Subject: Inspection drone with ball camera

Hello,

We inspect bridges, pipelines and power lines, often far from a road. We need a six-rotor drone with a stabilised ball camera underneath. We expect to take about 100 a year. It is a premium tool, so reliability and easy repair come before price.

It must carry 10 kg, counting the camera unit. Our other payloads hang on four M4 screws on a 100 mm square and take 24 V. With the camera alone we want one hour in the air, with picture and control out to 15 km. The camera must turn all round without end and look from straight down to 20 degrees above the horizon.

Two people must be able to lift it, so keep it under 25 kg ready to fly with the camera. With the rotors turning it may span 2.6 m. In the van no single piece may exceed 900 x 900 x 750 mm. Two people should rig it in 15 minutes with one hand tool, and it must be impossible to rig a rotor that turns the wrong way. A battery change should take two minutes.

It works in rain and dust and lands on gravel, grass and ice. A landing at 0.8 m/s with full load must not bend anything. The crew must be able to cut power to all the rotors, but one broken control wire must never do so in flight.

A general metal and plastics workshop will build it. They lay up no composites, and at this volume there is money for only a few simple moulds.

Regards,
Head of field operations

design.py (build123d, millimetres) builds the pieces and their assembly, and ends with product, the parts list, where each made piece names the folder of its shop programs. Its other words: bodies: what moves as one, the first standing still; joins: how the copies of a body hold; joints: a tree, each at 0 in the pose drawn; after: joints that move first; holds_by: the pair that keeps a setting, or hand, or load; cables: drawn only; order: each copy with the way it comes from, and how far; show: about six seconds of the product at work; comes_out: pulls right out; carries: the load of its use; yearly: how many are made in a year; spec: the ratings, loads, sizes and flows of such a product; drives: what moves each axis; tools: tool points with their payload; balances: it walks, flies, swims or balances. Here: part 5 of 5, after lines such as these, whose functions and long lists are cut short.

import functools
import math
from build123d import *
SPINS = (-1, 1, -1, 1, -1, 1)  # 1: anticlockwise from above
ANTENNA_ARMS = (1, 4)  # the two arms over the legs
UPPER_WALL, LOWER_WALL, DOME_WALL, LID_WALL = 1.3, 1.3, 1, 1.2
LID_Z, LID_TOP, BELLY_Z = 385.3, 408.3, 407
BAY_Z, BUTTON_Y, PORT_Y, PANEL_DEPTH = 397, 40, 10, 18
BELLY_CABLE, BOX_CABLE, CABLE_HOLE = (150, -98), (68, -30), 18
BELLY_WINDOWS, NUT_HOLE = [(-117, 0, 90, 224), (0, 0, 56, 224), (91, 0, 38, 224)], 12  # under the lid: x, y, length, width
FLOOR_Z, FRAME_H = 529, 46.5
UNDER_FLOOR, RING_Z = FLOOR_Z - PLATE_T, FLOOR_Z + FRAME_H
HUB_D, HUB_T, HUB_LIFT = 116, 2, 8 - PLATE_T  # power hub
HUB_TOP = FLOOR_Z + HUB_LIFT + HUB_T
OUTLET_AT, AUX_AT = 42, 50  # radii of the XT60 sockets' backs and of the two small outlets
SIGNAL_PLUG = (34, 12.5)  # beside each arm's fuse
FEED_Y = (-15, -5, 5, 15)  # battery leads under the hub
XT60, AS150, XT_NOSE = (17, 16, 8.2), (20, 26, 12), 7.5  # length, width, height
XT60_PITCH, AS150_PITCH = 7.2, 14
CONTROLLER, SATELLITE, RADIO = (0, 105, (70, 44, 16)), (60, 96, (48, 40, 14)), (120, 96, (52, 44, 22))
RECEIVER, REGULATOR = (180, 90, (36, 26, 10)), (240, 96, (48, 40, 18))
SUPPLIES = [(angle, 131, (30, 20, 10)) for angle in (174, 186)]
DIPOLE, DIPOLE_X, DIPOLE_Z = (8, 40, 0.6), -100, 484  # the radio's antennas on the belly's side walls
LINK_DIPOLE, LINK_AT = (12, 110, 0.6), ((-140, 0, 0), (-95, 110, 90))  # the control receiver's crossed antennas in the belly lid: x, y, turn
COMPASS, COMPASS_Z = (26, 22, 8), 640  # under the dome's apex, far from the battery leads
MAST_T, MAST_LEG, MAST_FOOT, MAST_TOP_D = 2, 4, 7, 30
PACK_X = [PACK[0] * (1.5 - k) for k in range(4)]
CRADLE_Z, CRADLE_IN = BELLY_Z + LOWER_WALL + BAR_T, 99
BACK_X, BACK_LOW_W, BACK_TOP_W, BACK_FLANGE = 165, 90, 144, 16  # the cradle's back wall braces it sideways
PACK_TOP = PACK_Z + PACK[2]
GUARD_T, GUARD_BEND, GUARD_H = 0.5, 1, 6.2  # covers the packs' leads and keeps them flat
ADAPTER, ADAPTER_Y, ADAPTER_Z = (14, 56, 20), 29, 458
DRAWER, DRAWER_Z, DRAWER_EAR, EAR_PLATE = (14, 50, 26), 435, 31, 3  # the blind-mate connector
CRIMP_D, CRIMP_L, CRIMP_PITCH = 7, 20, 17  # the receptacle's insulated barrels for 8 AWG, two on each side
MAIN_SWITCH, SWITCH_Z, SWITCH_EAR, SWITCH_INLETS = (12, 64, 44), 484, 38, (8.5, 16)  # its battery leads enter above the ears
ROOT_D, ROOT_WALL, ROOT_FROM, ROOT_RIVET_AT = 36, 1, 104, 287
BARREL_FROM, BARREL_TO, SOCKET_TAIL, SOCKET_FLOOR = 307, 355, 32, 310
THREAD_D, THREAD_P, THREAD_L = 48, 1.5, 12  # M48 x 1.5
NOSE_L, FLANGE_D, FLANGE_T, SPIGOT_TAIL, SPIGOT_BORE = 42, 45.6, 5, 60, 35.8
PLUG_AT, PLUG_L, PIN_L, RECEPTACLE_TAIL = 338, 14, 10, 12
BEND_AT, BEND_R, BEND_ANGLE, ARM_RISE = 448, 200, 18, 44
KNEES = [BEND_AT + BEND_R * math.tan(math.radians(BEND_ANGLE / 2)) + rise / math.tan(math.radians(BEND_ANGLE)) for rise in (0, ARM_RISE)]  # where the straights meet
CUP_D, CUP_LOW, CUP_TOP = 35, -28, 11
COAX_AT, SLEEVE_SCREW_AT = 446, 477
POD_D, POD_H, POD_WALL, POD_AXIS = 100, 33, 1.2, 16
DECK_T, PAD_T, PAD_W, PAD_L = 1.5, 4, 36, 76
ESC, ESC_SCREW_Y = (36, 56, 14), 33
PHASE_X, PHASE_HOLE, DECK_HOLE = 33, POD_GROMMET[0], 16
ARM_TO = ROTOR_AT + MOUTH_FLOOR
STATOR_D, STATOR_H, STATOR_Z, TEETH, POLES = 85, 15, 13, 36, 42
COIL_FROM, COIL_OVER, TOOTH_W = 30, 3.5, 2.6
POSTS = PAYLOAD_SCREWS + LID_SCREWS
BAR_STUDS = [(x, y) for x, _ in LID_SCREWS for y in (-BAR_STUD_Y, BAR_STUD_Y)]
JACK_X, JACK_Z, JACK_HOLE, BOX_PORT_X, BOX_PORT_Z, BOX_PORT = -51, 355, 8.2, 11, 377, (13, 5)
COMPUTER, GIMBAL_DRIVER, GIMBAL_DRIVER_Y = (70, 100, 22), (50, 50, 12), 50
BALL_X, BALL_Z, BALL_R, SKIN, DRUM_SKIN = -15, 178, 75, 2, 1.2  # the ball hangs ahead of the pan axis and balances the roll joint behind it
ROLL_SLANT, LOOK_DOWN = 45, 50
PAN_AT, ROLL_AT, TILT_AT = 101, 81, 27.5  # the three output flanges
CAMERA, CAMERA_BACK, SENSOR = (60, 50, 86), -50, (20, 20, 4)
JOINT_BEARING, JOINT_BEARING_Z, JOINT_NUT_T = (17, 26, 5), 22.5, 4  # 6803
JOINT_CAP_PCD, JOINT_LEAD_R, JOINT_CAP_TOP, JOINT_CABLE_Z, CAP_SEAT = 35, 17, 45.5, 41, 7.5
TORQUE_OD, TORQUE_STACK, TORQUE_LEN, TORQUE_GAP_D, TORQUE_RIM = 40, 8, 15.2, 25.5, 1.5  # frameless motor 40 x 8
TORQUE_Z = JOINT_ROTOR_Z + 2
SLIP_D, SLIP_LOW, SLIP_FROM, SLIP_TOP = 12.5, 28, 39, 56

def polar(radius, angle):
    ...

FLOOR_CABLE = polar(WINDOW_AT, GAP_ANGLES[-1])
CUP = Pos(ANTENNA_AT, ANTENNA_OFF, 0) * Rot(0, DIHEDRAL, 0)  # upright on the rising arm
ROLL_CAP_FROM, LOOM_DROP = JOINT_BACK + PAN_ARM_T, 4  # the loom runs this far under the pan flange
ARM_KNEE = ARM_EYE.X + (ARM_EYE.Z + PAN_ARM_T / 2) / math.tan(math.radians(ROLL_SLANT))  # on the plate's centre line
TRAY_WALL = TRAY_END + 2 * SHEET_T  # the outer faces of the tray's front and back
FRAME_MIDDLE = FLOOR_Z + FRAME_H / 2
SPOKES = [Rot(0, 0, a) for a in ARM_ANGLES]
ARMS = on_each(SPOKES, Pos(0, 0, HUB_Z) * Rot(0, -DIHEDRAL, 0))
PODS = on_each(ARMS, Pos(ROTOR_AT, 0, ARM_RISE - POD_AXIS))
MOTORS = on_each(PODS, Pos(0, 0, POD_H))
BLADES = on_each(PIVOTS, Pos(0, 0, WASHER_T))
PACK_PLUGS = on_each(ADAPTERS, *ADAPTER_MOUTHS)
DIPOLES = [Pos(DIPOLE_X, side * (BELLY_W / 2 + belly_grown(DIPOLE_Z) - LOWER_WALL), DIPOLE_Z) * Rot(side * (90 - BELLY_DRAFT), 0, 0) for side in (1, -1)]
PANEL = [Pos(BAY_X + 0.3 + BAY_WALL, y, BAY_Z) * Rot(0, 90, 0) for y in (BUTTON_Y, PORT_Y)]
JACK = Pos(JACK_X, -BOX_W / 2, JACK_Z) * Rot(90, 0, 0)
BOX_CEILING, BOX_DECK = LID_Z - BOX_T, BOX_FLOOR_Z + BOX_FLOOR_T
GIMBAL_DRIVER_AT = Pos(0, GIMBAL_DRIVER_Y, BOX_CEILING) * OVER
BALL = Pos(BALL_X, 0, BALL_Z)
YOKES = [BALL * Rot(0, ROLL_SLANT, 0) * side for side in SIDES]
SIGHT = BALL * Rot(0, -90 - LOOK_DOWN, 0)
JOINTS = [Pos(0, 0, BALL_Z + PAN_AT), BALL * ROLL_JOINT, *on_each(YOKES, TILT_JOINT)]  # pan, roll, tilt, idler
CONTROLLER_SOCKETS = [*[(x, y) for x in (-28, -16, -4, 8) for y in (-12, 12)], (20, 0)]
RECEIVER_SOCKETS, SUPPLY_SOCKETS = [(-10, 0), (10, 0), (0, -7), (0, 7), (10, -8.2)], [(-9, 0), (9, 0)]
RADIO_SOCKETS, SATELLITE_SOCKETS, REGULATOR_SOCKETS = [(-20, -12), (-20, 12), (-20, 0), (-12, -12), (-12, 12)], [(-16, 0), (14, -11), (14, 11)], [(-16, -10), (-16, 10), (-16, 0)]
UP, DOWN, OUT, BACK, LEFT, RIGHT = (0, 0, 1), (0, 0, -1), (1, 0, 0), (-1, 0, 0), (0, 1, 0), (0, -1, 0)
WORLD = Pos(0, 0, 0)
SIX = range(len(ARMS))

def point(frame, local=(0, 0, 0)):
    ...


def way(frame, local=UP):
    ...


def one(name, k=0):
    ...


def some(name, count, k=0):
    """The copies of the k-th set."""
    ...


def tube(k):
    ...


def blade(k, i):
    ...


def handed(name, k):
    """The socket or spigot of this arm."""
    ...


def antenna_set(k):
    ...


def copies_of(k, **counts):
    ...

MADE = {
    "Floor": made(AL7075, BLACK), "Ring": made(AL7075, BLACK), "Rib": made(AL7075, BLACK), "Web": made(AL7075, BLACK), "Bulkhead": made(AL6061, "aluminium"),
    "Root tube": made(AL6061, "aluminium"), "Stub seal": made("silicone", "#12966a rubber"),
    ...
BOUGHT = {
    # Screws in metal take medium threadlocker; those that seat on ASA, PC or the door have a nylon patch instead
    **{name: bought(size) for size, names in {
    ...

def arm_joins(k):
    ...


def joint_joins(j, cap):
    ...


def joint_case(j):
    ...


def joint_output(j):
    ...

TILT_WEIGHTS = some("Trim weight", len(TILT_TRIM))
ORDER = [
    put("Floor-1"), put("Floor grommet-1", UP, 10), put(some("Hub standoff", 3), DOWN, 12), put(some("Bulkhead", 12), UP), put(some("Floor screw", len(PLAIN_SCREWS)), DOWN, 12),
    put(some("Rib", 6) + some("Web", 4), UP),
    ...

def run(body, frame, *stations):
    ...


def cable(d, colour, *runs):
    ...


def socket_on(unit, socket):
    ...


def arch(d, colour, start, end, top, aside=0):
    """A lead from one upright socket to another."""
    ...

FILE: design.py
def arm_cables(k):
    arm, spoke, body, wire_z = ARMS[k], SPOKES[k], f"arm {k + 1}", HUB_TOP + XT60[2] / 2
    back = SOCKET_FLOOR - RECEPTACLE_TAIL
    ramp = (math.cos(math.radians(BEND_ANGLE)), 0, math.sin(math.radians(BEND_ANGLE)))
    leads = [cable(4, colour, run("frame", spoke, ((OUTLET_AT + 2 * XT60[0] - 4, side * XT60_PITCH / 2, wire_z), OUT)),
                   run("frame", arm, ((ROOT_FROM + 16, side * 5, -4), OUT), ((back, side * 6, 0), OUT))) for colour, side in (("red", 1), ("black", -1))]
    leads.append(cable(2, "blue", run("frame", spoke, ((*SIGNAL_PLUG, HUB_TOP), UP), ((SIGNAL_PLUG[0] + 20, SIGNAL_PLUG[1] - 4, HUB_TOP + 16), (1, -0.2, 0))),
                       run("frame", arm, ((ROOT_FROM + 16, 0, 6), OUT), ((back, 0, 8), OUT))))
    leads.append(cable(9, "black", run(body, arm, ((PLUG_AT + PLUG_L, 0, 2), OUT), ((BEND_AT, 0, 2), OUT), ((sum(KNEES) / 2, 0, ARM_RISE / 2), ramp),
                                       ((KNEES[1] + 35, 0, ARM_RISE), OUT), ((ARM_TO, 0, ARM_RISE), OUT)),
                       run(body, PODS[k], ((-ESC[0] / 2, 0, POD_H - PAD_T - ESC[2] / 2), OUT))))
    leads += [cable(3, "black", run(body, MOTORS[k], ((ESC[0] / 2, y * 4, -PAD_T - ESC[2] + 3), OUT), ((PHASE_X + x, y, -DECK_T - 2), UP), ((PHASE_X + x, y, STATOR_Z - COIL_OVER), UP)))
              for x, y in (polar(1.9, a) for a in (0, 120, 240))]
    if k in ANTENNA_ARMS:
        leads.append(cable(2, "brown", run(body, arm, ((PLUG_AT + PLUG_L, 0, -8), OUT), ((COAX_AT - 30, 5, -7), OUT), ((COAX_AT, 16, 0), LEFT), ((COAX_AT, 23, 0), LEFT)),
                           run(body, arm * CUP, ((-5, -6.5, -12), (0.3, 0.4, -1)), ((0, 3, -19), (0.5, 1, 0)), ((0, 0, CUP_TOP - 8), UP))))
        start = socket_on(SATELLITE, SATELLITE_SOCKETS[2 - ANTENNA_ARMS.index(k)])
        leads.append(cable(2, "brown", run("frame", WORLD, (start, UP)),
                           run("frame", spoke, *([((-10, -20, RING_Z + 8), OUT)] if k == ANTENNA_ARMS[1] else [((72, -42, RING_Z - 8), (-1, 0.6, 0))]), ((70, -12, FRAME_MIDDLE + 4), (1, 0.3, -0.3))),
                           run("frame", arm, ((ROOT_FROM + 16, -9, 5), OUT), ((back - 40, -11, 0), OUT), ((back, 0, -8), OUT))))
    return leads


SWITCH_X, SWITCH_LOW, SWITCH_TOP = BACK_X - MAIN_SWITCH[0] / 2, SWITCH_Z - MAIN_SWITCH[2] / 2, SWITCH_Z + MAIN_SWITCH[2] / 2
LANE_Z, LEAD_BEND = UNDER_FLOOR - 3.5, 18  # leads are tied up under the floor, clear of the tray; the least radius of 8 AWG


def battery_cables():
    leads, flat = [], PACK_TOP + GUARD_H / 2
    for x, plug in zip(PACK_X, PACK_PLUGS):
        for d, colour, across in ((6, "red", -0.5), (6, "black", 0.5), (2, "blue", 0)):  # under the guard to the rear, then down to the plug
            end = point(plug, (AS150[0] - 4, across * AS150_PITCH, AS150[2] / 2))
            lane = end[1]
            leads.append(cable(d, colour, run("frame", WORLD, ((x - 20, lane, PACK_TOP), (1, 0, 0.25)), ((x, lane, flat), OUT), ((end[0] - LEAD_BEND, lane, flat), OUT), (end, DOWN))))
    for side in (1, -1):
        for d, colour, y, z in ((5.5, "red", 44, DRAWER_Z + 5.5), (5.5, "black", 53, DRAWER_Z - 5.5), (2, "blue", 34, DRAWER_Z + 10)):  # from each adapter to the tray's plug
            leads.append(cable(d, colour, run("frame", WORLD, ((TRAY_WALL + 11, side * y, ADAPTER_Z), DOWN), ((TRAY_WALL + 11, side * DRAWER[1] / 2, z), (0, -side, 0)))))
        for colour, low, inlet in zip(("red", "black"), (DRAWER_Z + CRIMP_PITCH / 2, DRAWER_Z - CRIMP_PITCH / 2), SWITCH_INLETS):  # free loops to the switch let the receptacle float
            barrel, high = DRAWER[1] / 2 + CRIMP_L, SWITCH_Z + inlet
            leads.append(cable(6, colour, run("frame", Pos(SWITCH_X, 0, 0), ((0, side * barrel, low), (0, side, 0)), ((0, side * (barrel + (high - low) / 2), (low + high) / 2), UP),
                                              ((0, side * barrel, high), (0, -side, 0)), ((0, side * MAIN_SWITCH[1] / 2, high), (0, -side, 0)))))
    leads.append(cable(2, "blue", run("frame", WORLD, ((SWITCH_X, -8, DRAWER_Z + DRAWER[2] / 2), UP), ((SWITCH_X, 0, SWITCH_LOW - 7), LEFT), ((SWITCH_X, 8, SWITCH_LOW), UP))))
    for y, colour in zip(FEED_Y, ("black", "red", "red", "black")):
        leads.append(cable(6, colour, run("frame", WORLD, ((SWITCH_X, y, SWITCH_TOP), UP), ((SWITCH_X - LEAD_BEND, y, LANE_Z), BACK), ((LEAD_BEND, y, LANE_Z), BACK),
                                          ((0, y, HUB_TOP - HUB_T), (-0.4, 0, 1)))))
    return leads


def from_switch(d, colour, y, window, end):
    """From the main switch under the floor, up through one of its windows and down into a socket."""
    lead = arch(d, colour, (*window, FLOOR_Z + 8), end, RING_Z - 6)
    lead["through"][:0] = run("frame", WORLD, ((SWITCH_X, y, SWITCH_TOP), UP), ((SWITCH_X - LEAD_BEND, y, LANE_Z), BACK), ((window[0] + 12, window[1], LANE_Z), BACK))
    return lead


def to_the_lid(start, shift):
    """From an avionics socket down through the floor, over the straps and through the belly's floor."""
    x, y = FLOOR_CABLE[0] + shift[0], FLOOR_CABLE[1] + shift[1]
    hole, lane = (BELLY_CABLE[0] + shift[0], BELLY_CABLE[1] + shift[1]), UNDER_FLOOR - 8
    return run("frame", WORLD, (start, UP), (((start[0] + x) / 2, (start[1] + y) / 2, RING_Z + 16), (x - start[0], y - start[1], 0)), ((x, y, FLOOR_Z + 8), DOWN), ((x, y, FLOOR_Z + 3), DOWN),
               ((x + 13, y, lane), OUT), ((hole[0] - 30, hole[1] + 6, lane), (1, -0.3, 0)), ((*hole, UNDER_FLOOR - 40), DOWN), ((*hole, BELLY_Z), DOWN))


WIRE, TWIN = 0.7, 0.9  # the gimbal's single wires and twisted pairs
PHASES, BUS = (-WIRE, 0, WIRE), ((-1, "red"), (1, "blue"))  # places across the loom; the bus is a 24 V pair and a CAN pair
STATOR_LEAD, READER_AT, READER_Z = TORQUE_Z + (TORQUE_STACK + TORQUE_LEN) / 2, 6.8, JOINT_CAP_TOP - 2.8


def payload_cables():
    lane, computer_z = LID_Z + LID_WALL + 4, BOX_CEILING - COMPUTER[2] + 4
    leads = []
    for d, colour, start, shift in ((4, "black", socket_on(REGULATOR, REGULATOR_SOCKETS[1]), (-0.5, -2.8)), (3, "grey", socket_on(RADIO, RADIO_SOCKETS[1]), (-0.5, 1))):
        x, y = BOX_CABLE[0], BOX_CABLE[1] + (1.6 if d == 4 else -2.1)
        leads.append(cable(d, colour, to_the_lid(start, shift), run(
            "frame", WORLD, ((BELLY_CABLE[0] - 18, BELLY_CABLE[1] + shift[1], lane + 1), BACK), ((x + 8, -72 + shift[1], lane + 9), (-0.6, 1, 0)), ((x, y - 16, lane + 10), LEFT), ((x, y, LID_Z + 2), DOWN), ((x, y, LID_Z - 3), DOWN),
            ((x - 18, y, computer_z), BACK), ((COMPUTER[0] / 2, y, computer_z), BACK))))
    shifts = ((4, -1), (-1, 3.8))
    hole = (BELLY_CABLE[0] + shifts[0][0], BELLY_CABLE[1] + shifts[0][1])
    button = run("frame", WORLD, ((SWITCH_X, -26, SWITCH_LOW), DOWN), ((SWITCH_X - 6, -42, SWITCH_LOW - 10), RIGHT), ((SWITCH_X - 6, -84, SWITCH_LOW - 12), RIGHT),
                 ((*hole, DRAWER_Z), DOWN), ((*hole, BELLY_Z), DOWN))
    for start, panel, shift in zip((button, to_the_lid(socket_on(CONTROLLER, CONTROLLER_SOCKETS[4]), shifts[1])), PANEL, ((-3, -2.5), (-3.5, 0.8))):
        end = point(panel, (0, 0, -PANEL_DEPTH))
        leads.append(cable(2, "white", start, run(
            "frame", WORLD, ((BELLY_CABLE[0] - 18, BELLY_CABLE[1] + 9 + shift[1], lane + 7), (-1, 0.3, 0)), ((92 + shift[1], -62, lane + 2), (-0.3, 1, 0)), ((85 + shift[1], end[1] - 14, end[2]), LEFT), (end, OUT))))
    driver = [point(GIMBAL_DRIVER_AT, (x, -12, GIMBAL_DRIVER[2] + 1)) for x in (-15, 0, 15)]
    return leads + [
        cable(3, "black", run("frame", JACK, ((0, 0, -13), DOWN)), run("frame", WORLD, ((JACK_X + 22, -64, JACK_Z - 8), OUT), ((-10, -60, BOX_CEILING - COMPUTER[2]), UP))),
        cable(3, "black", run("frame", WORLD, ((15, 0, BOX_CEILING - COMPUTER[2]), DOWN), ((15, 32, JACK_Z - 12), LEFT), (driver[2], UP))),
        cable(3, "black", run("frame", WORLD, (driver[1], DOWN), ((0, 32, JACK_Z), RIGHT)), run("frame", JOINTS[0], ((0, 0, SLIP_TOP), DOWN))),
        *[cable(WIRE, "black", run("frame", Pos(0, y, 0), (driver[0], DOWN)), run("frame", JOINTS[0], ((-JOINT_LEAD_R, y, JOINT_CAP_TOP + 4), DOWN), ((-JOINT_LEAD_R, y, STATOR_LEAD), DOWN)))
          for y in PHASES],
        *[cable(TWIN, colour, run("frame", Pos(1.5, y / 2, 0), (driver[0], DOWN)), run(
            "frame", JOINTS[0], ((2 - JOINT_LEAD_R, y / 2, JOINT_CAP_TOP + 4), DOWN), ((-11.5, y / 2 + 1, JOINT_CABLE_Z), (1, 1, 0)),
            ((0, y / 2 + 9, JOINT_CABLE_Z), OUT), ((READER_AT, y / 2 + 4.5, READER_Z), (1, -0.5, 0)))) for y, colour in BUS],
    ]


def gimbal_cables():
    """The slip ring's twelve ways, in three rows: three phases each for roll and tilt, the video pair, and the bus from reader to reader to camera and inertial sensor."""
    def to_roll(y, row):
        return run("pan arm", JOINTS[0], ((-row, y, SLIP_LOW), DOWN), ((-row, y, 2), DOWN), ((6, y, 1 - LOOM_DROP - row), OUT), ((ARM_KNEE + 1, y, 1 - LOOM_DROP - row), OUT))

    def into_cap(y, row):
        return run("pan arm", JOINTS[1], ((-17, y, 39.7 - row), (1, 0, 1)))

    def down_shaft(body, j, y, row=0):
        return run(body, JOINTS[j], ((-7, y, 41.6 - row), OUT), ((-row, y, 35), DOWN))

    def to_tilt(y, row):
        groove = BALL_R + 2 + row
        return [*run("yoke", YOKES[0], ((y, row, ROLL_AT + 2), DOWN), *[((y, *polar(groove, a)), (0, *polar(1, a - 90))) for a in (85, 68, 52)]),
                *run("yoke", YOKES[0], ((y, *polar(groove - 7.5, 38)), (0, 0.25, -1))), *run("yoke", JOINTS[2], ((-23, y, JOINT_CABLE_Z - 1.5 - row), OUT))]

    def to_stator(body, j, y):
        return run(body, JOINTS[j], ((-JOINT_LEAD_R, y, 31), DOWN), ((-JOINT_LEAD_R, y, STATOR_LEAD), DOWN))

    def to_reader(body, j, y):
        return run(body, JOINTS[j], ((-9, y, READER_Z - 1), OUT), ((READER_AT, y, READER_Z), OUT))

    def from_reader(body, j, y):
        return run(body, JOINTS[j], ((READER_AT + 0.3, y, READER_Z - 2), BACK), ((1, y, 35), DOWN))

    def to_camera(y):
        return run("camera", JOINTS[2], ((0, y, CAMERA[1] / 2 - TILT_AT), DOWN))

    return [
        *[cable(WIRE, "black", to_roll(y, 2), run("pan arm", JOINTS[1], ((-JOINT_LEAD_R - 1.5, y, 35), (1, 0, -1))), to_stator("pan arm", 1, y)) for y in PHASES],
        *[cable(WIRE, "black", to_roll(y, 1), into_cap(y, 1), down_shaft("pan arm", 1, y, 1), to_tilt(y, 1), to_stator("yoke", 2, y)) for y in PHASES],
        cable(TWIN, "white", to_roll(0, 0), into_cap(0, 0), down_shaft("pan arm", 1, 0), to_tilt(0, 0), down_shaft("yoke", 2, 0), to_camera(0)),
        *[cable(TWIN, colour, *way) for y, colour in BUS for way in (
            (to_roll(y, 0), into_cap(y, 0), to_reader("pan arm", 1, y)), (from_reader("pan arm", 1, y), to_tilt(y, 0), to_reader("yoke", 2, y)), (from_reader("yoke", 2, y), to_camera(y)))],
        *[cable(TWIN, colour, run("camera", SIGHT, ((25, y, CAMERA_BACK), DOWN), ((20, y, CAMERA_BACK - 4), (-1, 0, -0.1)), ((SENSOR[0] / 2, y, CAMERA_BACK - SENSOR[2] / 2), (-1, 0, 0.2))))
          for y, colour in BUS],
    ]


def to_dipole(k):
    """From the radio down through a window of the floor, and under it to a side wall."""
    side, start = 1 - 2 * k, socket_on(RADIO, RADIO_SOCKETS[3 + k])
    x, y, _ = point(SPOKES[2 + k], (90, -side * 7, 0))
    lead = arch(1.2, "black", start, (x, y, FLOOR_Z + 10), RING_Z - 8)
    lead["through"] += run("frame", WORLD, ((x, y, UNDER_FLOOR), DOWN), ((x - 3, y + side * 7, UNDER_FLOOR - 5), (-0.4, side, 0)), ((DIPOLE_X, side * 116, UNDER_FLOOR - 6), (0, side, 0)),
                           (point(DIPOLES[k], (0, side * (DIPOLE[1] / 2 - 3), DIPOLE[2] + 0.6)), DOWN))
    return lead

def to_link_antenna(k):
    """From the control receiver down through a window of the floor, and outside the cradle into the belly lid."""
    side, start = 2 * k - 1, socket_on(RECEIVER, RECEIVER_SOCKETS[3 - k])
    x, y, _ = point(SPOKES[3 - k], (96, side * 6, 0))
    drop, (end_x, end_y, _) = (BELLY_WINDOWS[0][0] - 20, side * (CRADLE_IN + 6)), LINK_AT[k]
    lead = arch(1.2, "black", start, (x, y, FLOOR_Z + 10), RING_Z - 14)
    lead["through"] += run("frame", WORLD, ((x, y, UNDER_FLOOR), DOWN), ((x - 6, y + side * 6, UNDER_FLOOR - 6), (-1, side, 0)), ((drop[0] + 10, drop[1] - side * 8, UNDER_FLOOR - 6), (-1, side, 0)),
                           ((*drop, UNDER_FLOOR - 25), DOWN), ((*drop, BELLY_Z), DOWN),
                           *[((drop[0] + (end_x - drop[0]) * share, drop[1] + (end_y - drop[1]) * share, LID_Z + LID_WALL + high), (end_x - drop[0], end_y - drop[1], 0))
                             for share, high in ((0.3, 6), (1, LINK_DIPOLE[2] + 0.6))])
    return lead


def avionics_cables():
    hub = lambda angle: (*polar(AUX_AT, angle), HUB_TOP)
    window = lambda k, along, across: point(SPOKES[k], (along, across, 0))[:2]
    controller = [socket_on(CONTROLLER, socket) for socket in CONTROLLER_SOCKETS]
    return [
        arch(3, "blue", hub(0), controller[0], RING_Z - 6), arch(4, "red", hub(240), socket_on(REGULATOR, REGULATOR_SOCKETS[0]), RING_Z),
        arch(2.5, "grey", controller[1], socket_on(SATELLITE, SATELLITE_SOCKETS[0]), RING_Z), arch(2.5, "grey", controller[3], socket_on(RADIO, RADIO_SOCKETS[0]), RING_Z + 18),
        arch(2.5, "grey", controller[2], socket_on(RECEIVER, RECEIVER_SOCKETS[0]), RING_Z + 26),
        arch(3, "red", socket_on(REGULATOR, REGULATOR_SOCKETS[2]), socket_on(RADIO, RADIO_SOCKETS[2]), RING_Z + 10), *[to_dipole(k) for k in (0, 1)], *[to_link_antenna(k) for k in (0, 1)],
        from_switch(2.5, "blue", 27, window(0, 88, -7), controller[5]), from_switch(2, "white", -21, window(3, 78, -6), socket_on(RECEIVER, RECEIVER_SOCKETS[1])),
        from_switch(2, "white", 20, window(2, 78, 8), socket_on(RECEIVER, RECEIVER_SOCKETS[4])),  # the stop message's second lead
        *[from_switch(2.5, "red", y, window(k, 84, side * 7), socket_on(unit, SUPPLY_SOCKETS[0])) for unit, y, k, side in zip(SUPPLIES, (23.5, -27), (2, 3), (1, -1))],
        *[arch(2.5, "red", socket_on(unit, SUPPLY_SOCKETS[1]), socket, RING_Z + 34, side * MAST_TOP_D / 2) for unit, socket, side in zip(SUPPLIES, (controller[7], controller[6]), (1, -1))],
        cable(2, "grey", run("frame", WORLD, (controller[8], UP), ((80, 0, COMPASS_Z - 12), (-1, 0, 0.6)), ((COMPASS[0] / 2, 0, COMPASS_Z + COMPASS[2] / 2), BACK))),
    ]


# Supply rails
#   44.4 V, 2.4 kWh; 55 A in hover as drawn, 84 A with the full payload, 210 A for seconds:
#     two strings of two packs -> 8 AWG leads -> a series adapter each, fused 150 A -> tray plug (recessed sockets) -> receptacle (pins)
#     -> four 8 AWG loops -> main switch -> four 8 AWG leads -> power hub.
#     The main switch is always off when a tray is plugged in; the switch precharges the speed controllers before it closes.
#     The packs' gauges (cell voltages, temperatures) and the switch's current sensor report to the flight controller on CAN.
#   Each rotor: its own 50 A fuse on the hub -> XT60 -> 12 AWG pair -> arm connector -> sleeved loom -> 60 A speed controller -> three phase leads (35 A peak).
#     Its throttle pair runs from the flight controller through the hub to that socket alone, so an arm needs no address.
#   5 V, twice 3 A: the main switch's unswitched outlet -> two regulators -> the flight controller's two inputs
#     -> satellite receiver (two coaxial leads to the antennas), compass (CAN) and control receiver (two dipoles in the belly lid).
#     The compass stands on a mast, 120 over the battery leads; the few microtesla that reach it are taken out by the current sensor's reading.
#   24 V, 6 A: the hub's fused outlet -> payload regulator -> video radio (two dipoles) and payload computer -> gimbal controller.
#     On the bench, the jack feeds the payload computer instead.
#   Gimbal controller, 2 A peak an axis: pan motor and reader directly; through the slip ring the roll and tilt motors,
#     and a 24 V pair and a CAN pair from reader to reader to camera to inertial sensor.
#   Stop: the main switch latches, on two parallel channels that each carry the hover current, and opens only on a positive command: both contacts of the
#     arming button closed, or the control receiver's coded stop message on one of its two leads. Either takes the power off all drives, without a command from the flight controller; but the receiver's 5 V comes through it, on one lead. No axis has a brake.
#     An open or shorted control lead, or a dead receiver, changes nothing: the switch reports it on CAN, and the flight controller flies home.
#     The button, held for two seconds, switches on before the rotors are armed from the ground station; a press switches off after they have stopped.
CABLES = [*battery_cables(), *[lead for k in SIX for lead in arm_cables(k)], *avionics_cables(), *payload_cables(), *gimbal_cables()]

PAYLOAD_KG = 10
ROTOR_SPEED = 3800 * 6
FOLD = (-104, 112)  # a blade folds back onto the bell, or forward onto the hub
UNLOCKED = 30 * 360  # the collar leaves its thread after 8 turns and slides the rest

product = {
    "name": "Industrial hexacopter with ball gimbal",
    "yearly": 100,
    "balances": True,
    "pieces": {**{name: {"folder": name.lower().replace(" ", "_"), **entry} for name, entry in MADE.items()}, **BOUGHT},
    "bodies": {
        "frame": ["Floor-1"],
        **{f"arm {k + 1}": [tube(k), *antenna_set(k), handed("Spigot", k), *copies_of(
            k, Key_dowel=2, Arm_plug=1, Blind_rivet=4, Pod=1, Pod_grommet=1, Pod_cover=1, Cover_screw=3, Speed_controller=1, Controller_screw=2,
            Motor_base=1, Motor_screw=4, Stator_stack=1, Stator_coils=1, Motor_bearing_outer=2, Wave_washer=1)] for k in SIX},
        **{f"collar {k + 1}": copies_of(k, Collar=1, Lock_screw=1) for k in SIX},
        **{f"rotor {k + 1}": copies_of(k, Bell=1, Magnet_ring=1, Motor_shaft=1, Motor_bearing_inner=2, Bearing_spacer=1, Shim=1, Shaft_washer=1, Shaft_screw=1,
                                       Prop_hub=1, Clamp_plate=1, Hub_screw=4, Blade_bolt=2, Blade_washer=2, Disc_spring=4) for k in SIX},
        **{f"blade {k + 1}{'ab'[i]}": [blade(k, i), one("Blade bush", 2 * k + i)] for k in SIX for i in (0, 1)},
        "pan arm": [*copies_of(0, Pan_arm=1, Pan_screw=4, Pan_cover=1, Pan_cover_screw=2, Roll_cap=1, Roll_cap_screw=2, Slip_ring_rotor=1), *joint_output(0), *joint_case(1)],
        "yoke": [*copies_of(0, Yoke_half=2, Stop_pin=1, Flange_screw=4, Counterweight=1, Counterweight_screw=2), *joint_output(1), *joint_case(2), *joint_case(3)],
        "camera": [*copies_of(0, Camera_shell=1, Lens_cap=1, Lens_cap_screw=4, Window=1, Camera=1, Inertial_sensor=1, Camera_screw=8), *TILT_WEIGHTS, *joint_output(2), *joint_output(3)],
    },
    "joins": [
        *[join for k in SIX for join in arm_joins(k)],
        *[join for j, cap in enumerate(("Spider-1", "Roll cap-1", "Yoke half-1", "Yoke half-2")) for join in joint_joins(j, cap)],
        *[[rib, plate, "glue"] for rib in some("Rib", 6) + some("Web", 4) for plate in ("Floor-1", "Ring-1")],
        ["Upper shell-1", "Lower shell-1", "glue"], *[[strip, shell, "glue"] for strip in some("Seam strip", 6) for shell in ("Upper shell-1", "Lower shell-1")],
        ["Dome tape-1", "Upper shell-1", "glue"], *[[foam, "Battery tray-1", "glue"] for foam in ("Battery mat-1", *some("Pack pad", 2))],  # this line and the next two: self-adhesive
        ["End pad-1", "Tray front-1", "glue"], ["End pad-2", "Tray back-1", "glue"], *[[weight, "Camera-1", "glue"] for weight in TILT_WEIGHTS],
        *[[strip, "Cradle-1", "glue"] for strip in some("Glide strip", 2)], *[[one("Tee pad", i), one("Tee", i), "glue"] for i in (0, 1)],
        *[[nut, "Upper shell-1" if k < 6 else "Lower shell-1", "crimp"] for k, nut in enumerate(some("Rivet nut", 8))],  # upset behind the wall
        ["Box grommet-1", "Belly lid-1", "snap"], ["Floor grommet-1", "Floor-1", "snap"],
        *[[standoff, "Floor-1", "press"] for standoff in some("Hub standoff", 3)],  # self-clinching, in the hardened grade for 7075
        *[[clinch, "Cradle-1", "press"] for clinch in some("Cradle nut", 6) + some("Payload stud", len(POSTS + BAR_STUDS)) + some("Ear stud", 6)[2:]],  # self-clinching
        *[[stud, sheet, "press"] for studs, sheet in ((some("Ear stud", 2), "Tray back-1"), (some("Tray stud", 8), "Battery tray-1"), (some("Handle stud", 2), "Tray front-1")) for stud in studs],
        *[[unit, "Floor-1", "glue"] for unit in ("Controller pad-1", "Satellite receiver-1", "Video radio-1", "Control receiver-1", "Payload regulator-1", *some("Avionics supply", 2))],
        *[[antenna, "Lower shell-1", "glue"] for antenna in some("Radio antenna", 2)], *[[antenna, "Belly lid-1", "glue"] for antenna in some("Link antenna", 2)],
        *[[adapter, "Tray back-1", "glue"] for adapter in some("Series adapter", 2)], ["Compass-1", "Compass mast-1", "glue"],
        ["Flight controller-1", "Controller pad-1", "glue"], ["Payload computer-1", "Payload box-1", "glue"], ["Gimbal controller-1", "Payload box-1", "glue"],
        *[[strap, held, "tie"] for strap in some("Battery strap", 2) for held in ("Battery tray-1", "Battery pack-1", "Battery pack-4")],  # hook-and-loop, round all four packs
        *[[plug, one("Series adapter", k // 2), "press"] for k, plug in enumerate(some("Pack plug", 4))],  # plugged by hand
        *[[one("Strut", i), one("Tee", i), "glue"] for i in (0, 1)],
        *[[sleeve, one("Skid", k // 2), "press"] for k, sleeve in enumerate(some("Skid sleeve", 4))],  # stretched over the skid
        ["Slip ring case-1", "Spider-1", "glue"], ["Slip ring rotor-1", "Joint shaft-1", "glue"],  # soft silicone at the rotor, so that the capsule takes no side load
        ["Stop pin-1", "Joint shaft-2", "press"], ["Window-1", "Lens cap-1", "glue"], ["Inertial sensor-1", "Camera-1", "glue"],
    ],
    "joints": [
        *[{"name": f"lock {k + 1}", "type": "screw", "on": "frame", "moves": f"collar {k + 1}", "at": point(ARMS[k], (BARREL_FROM, 0, 0)), "axis": way(ARMS[k], OUT),
           "pitch": THREAD_P, "range": [0, UNLOCKED], "comes_out": True, "holds_by": [one("Lock screw", k), handed("Spigot", k)]} for k in SIX],
        *[{"name": f"plug {k + 1}", "type": "slide", "on": "frame", "moves": f"arm {k + 1}", "at": point(ARMS[k], (BARREL_TO, 0, 0)), "axis": way(ARMS[k], OUT),
           "range": [0, NOSE_L + 2], "comes_out": True, "after": {f"lock {k + 1}": UNLOCKED}} for k in SIX],
        *[{"name": f"rotor {k + 1}", "type": "hinge", "on": f"arm {k + 1}", "moves": f"rotor {k + 1}", "at": point(MOTORS[k], (0, 0, STATOR_Z)), "axis": way(MOTORS[k])} for k in SIX],
        *[{"name": f"fold {k + 1}{'ab'[i]}", "type": "hinge", "on": f"rotor {k + 1}", "moves": f"blade {k + 1}{'ab'[i]}", "at": point(BLADES[2 * k + i]), "axis": way(MOTORS[k]),
           "range": sorted(SPINS[k] * end for end in FOLD), "holds_by": [one("Disc spring", 4 * k + 2 * i), one("Blade bush", 2 * k + i)]} for k in SIX for i in (0, 1)],
        {"name": "pan", "type": "hinge", "on": "frame", "moves": "pan arm", "at": point(JOINTS[0], (0, 0, JOINT_BEARING_Z)), "axis": way(JOINTS[0])},
        # Roll and tilt have the controller's ranges; without power the stop pin ends roll at 45 degrees, and the lens hood ends tilt on the yoke's bridge.
        {"name": "roll", "type": "hinge", "on": "pan arm", "moves": "yoke", "at": point(JOINTS[1], (0, 0, JOINT_BEARING_Z)), "axis": way(JOINTS[1]), "range": [-40, 40]},
        {"name": "tilt", "type": "hinge", "on": "yoke", "moves": "camera", "at": point(BALL), "axis": way(JOINTS[2]), "range": [LOOK_DOWN - 90, LOOK_DOWN + 30]},
    ],
    "drives": [
        *[{"joint": f"rotor {k + 1}", "by": [one("Stator stack", k), one("Magnet ring", k)], "rated": 2.1, "peak": 3.3, "speed": ROTOR_SPEED} for k in SIX],
        *[{"joint": name, "by": [one("Gimbal stator", j), one("Gimbal rotor", j)], "rated": 0.1, "peak": 0.28, "speed": 100} for j, name in enumerate(("pan", "roll", "tilt"))],
    ],
    # The payload hangs on all four posts, and box and gimbal are part of it
    "tools": [{"on": "Payload post-1", "at": [0, 0, LID_Z], "payload_kg": PAYLOAD_KG}],
    "carries": [{"on": some("Payload post", 4), "newtons": round(PAYLOAD_KG * 9.81)}],
    "cables": CABLES,
    "order": ORDER,
    "show": [
        {"move": {**{f"rotor {k + 1}": SPINS[k] * 720 * stage for k in SIX}, **aim}, "seconds": 1.5, "steady": True}
        for stage, aim in enumerate(({"tilt": LOOK_DOWN + 10}, {"pan": 130, "roll": 25}, {"pan": 200, "roll": -25, "tilt": LOOK_DOWN - 85}, {"pan": 360, "roll": 0, "tilt": 0}), 1)
    ],
    "spec": {"grams": 20700, "volts": 44.4, "watts": 2400, "run_hours": 1},  # estimates: 18.5 kg with batteries and 2.2 kg of box and gimbal; power in hover
}
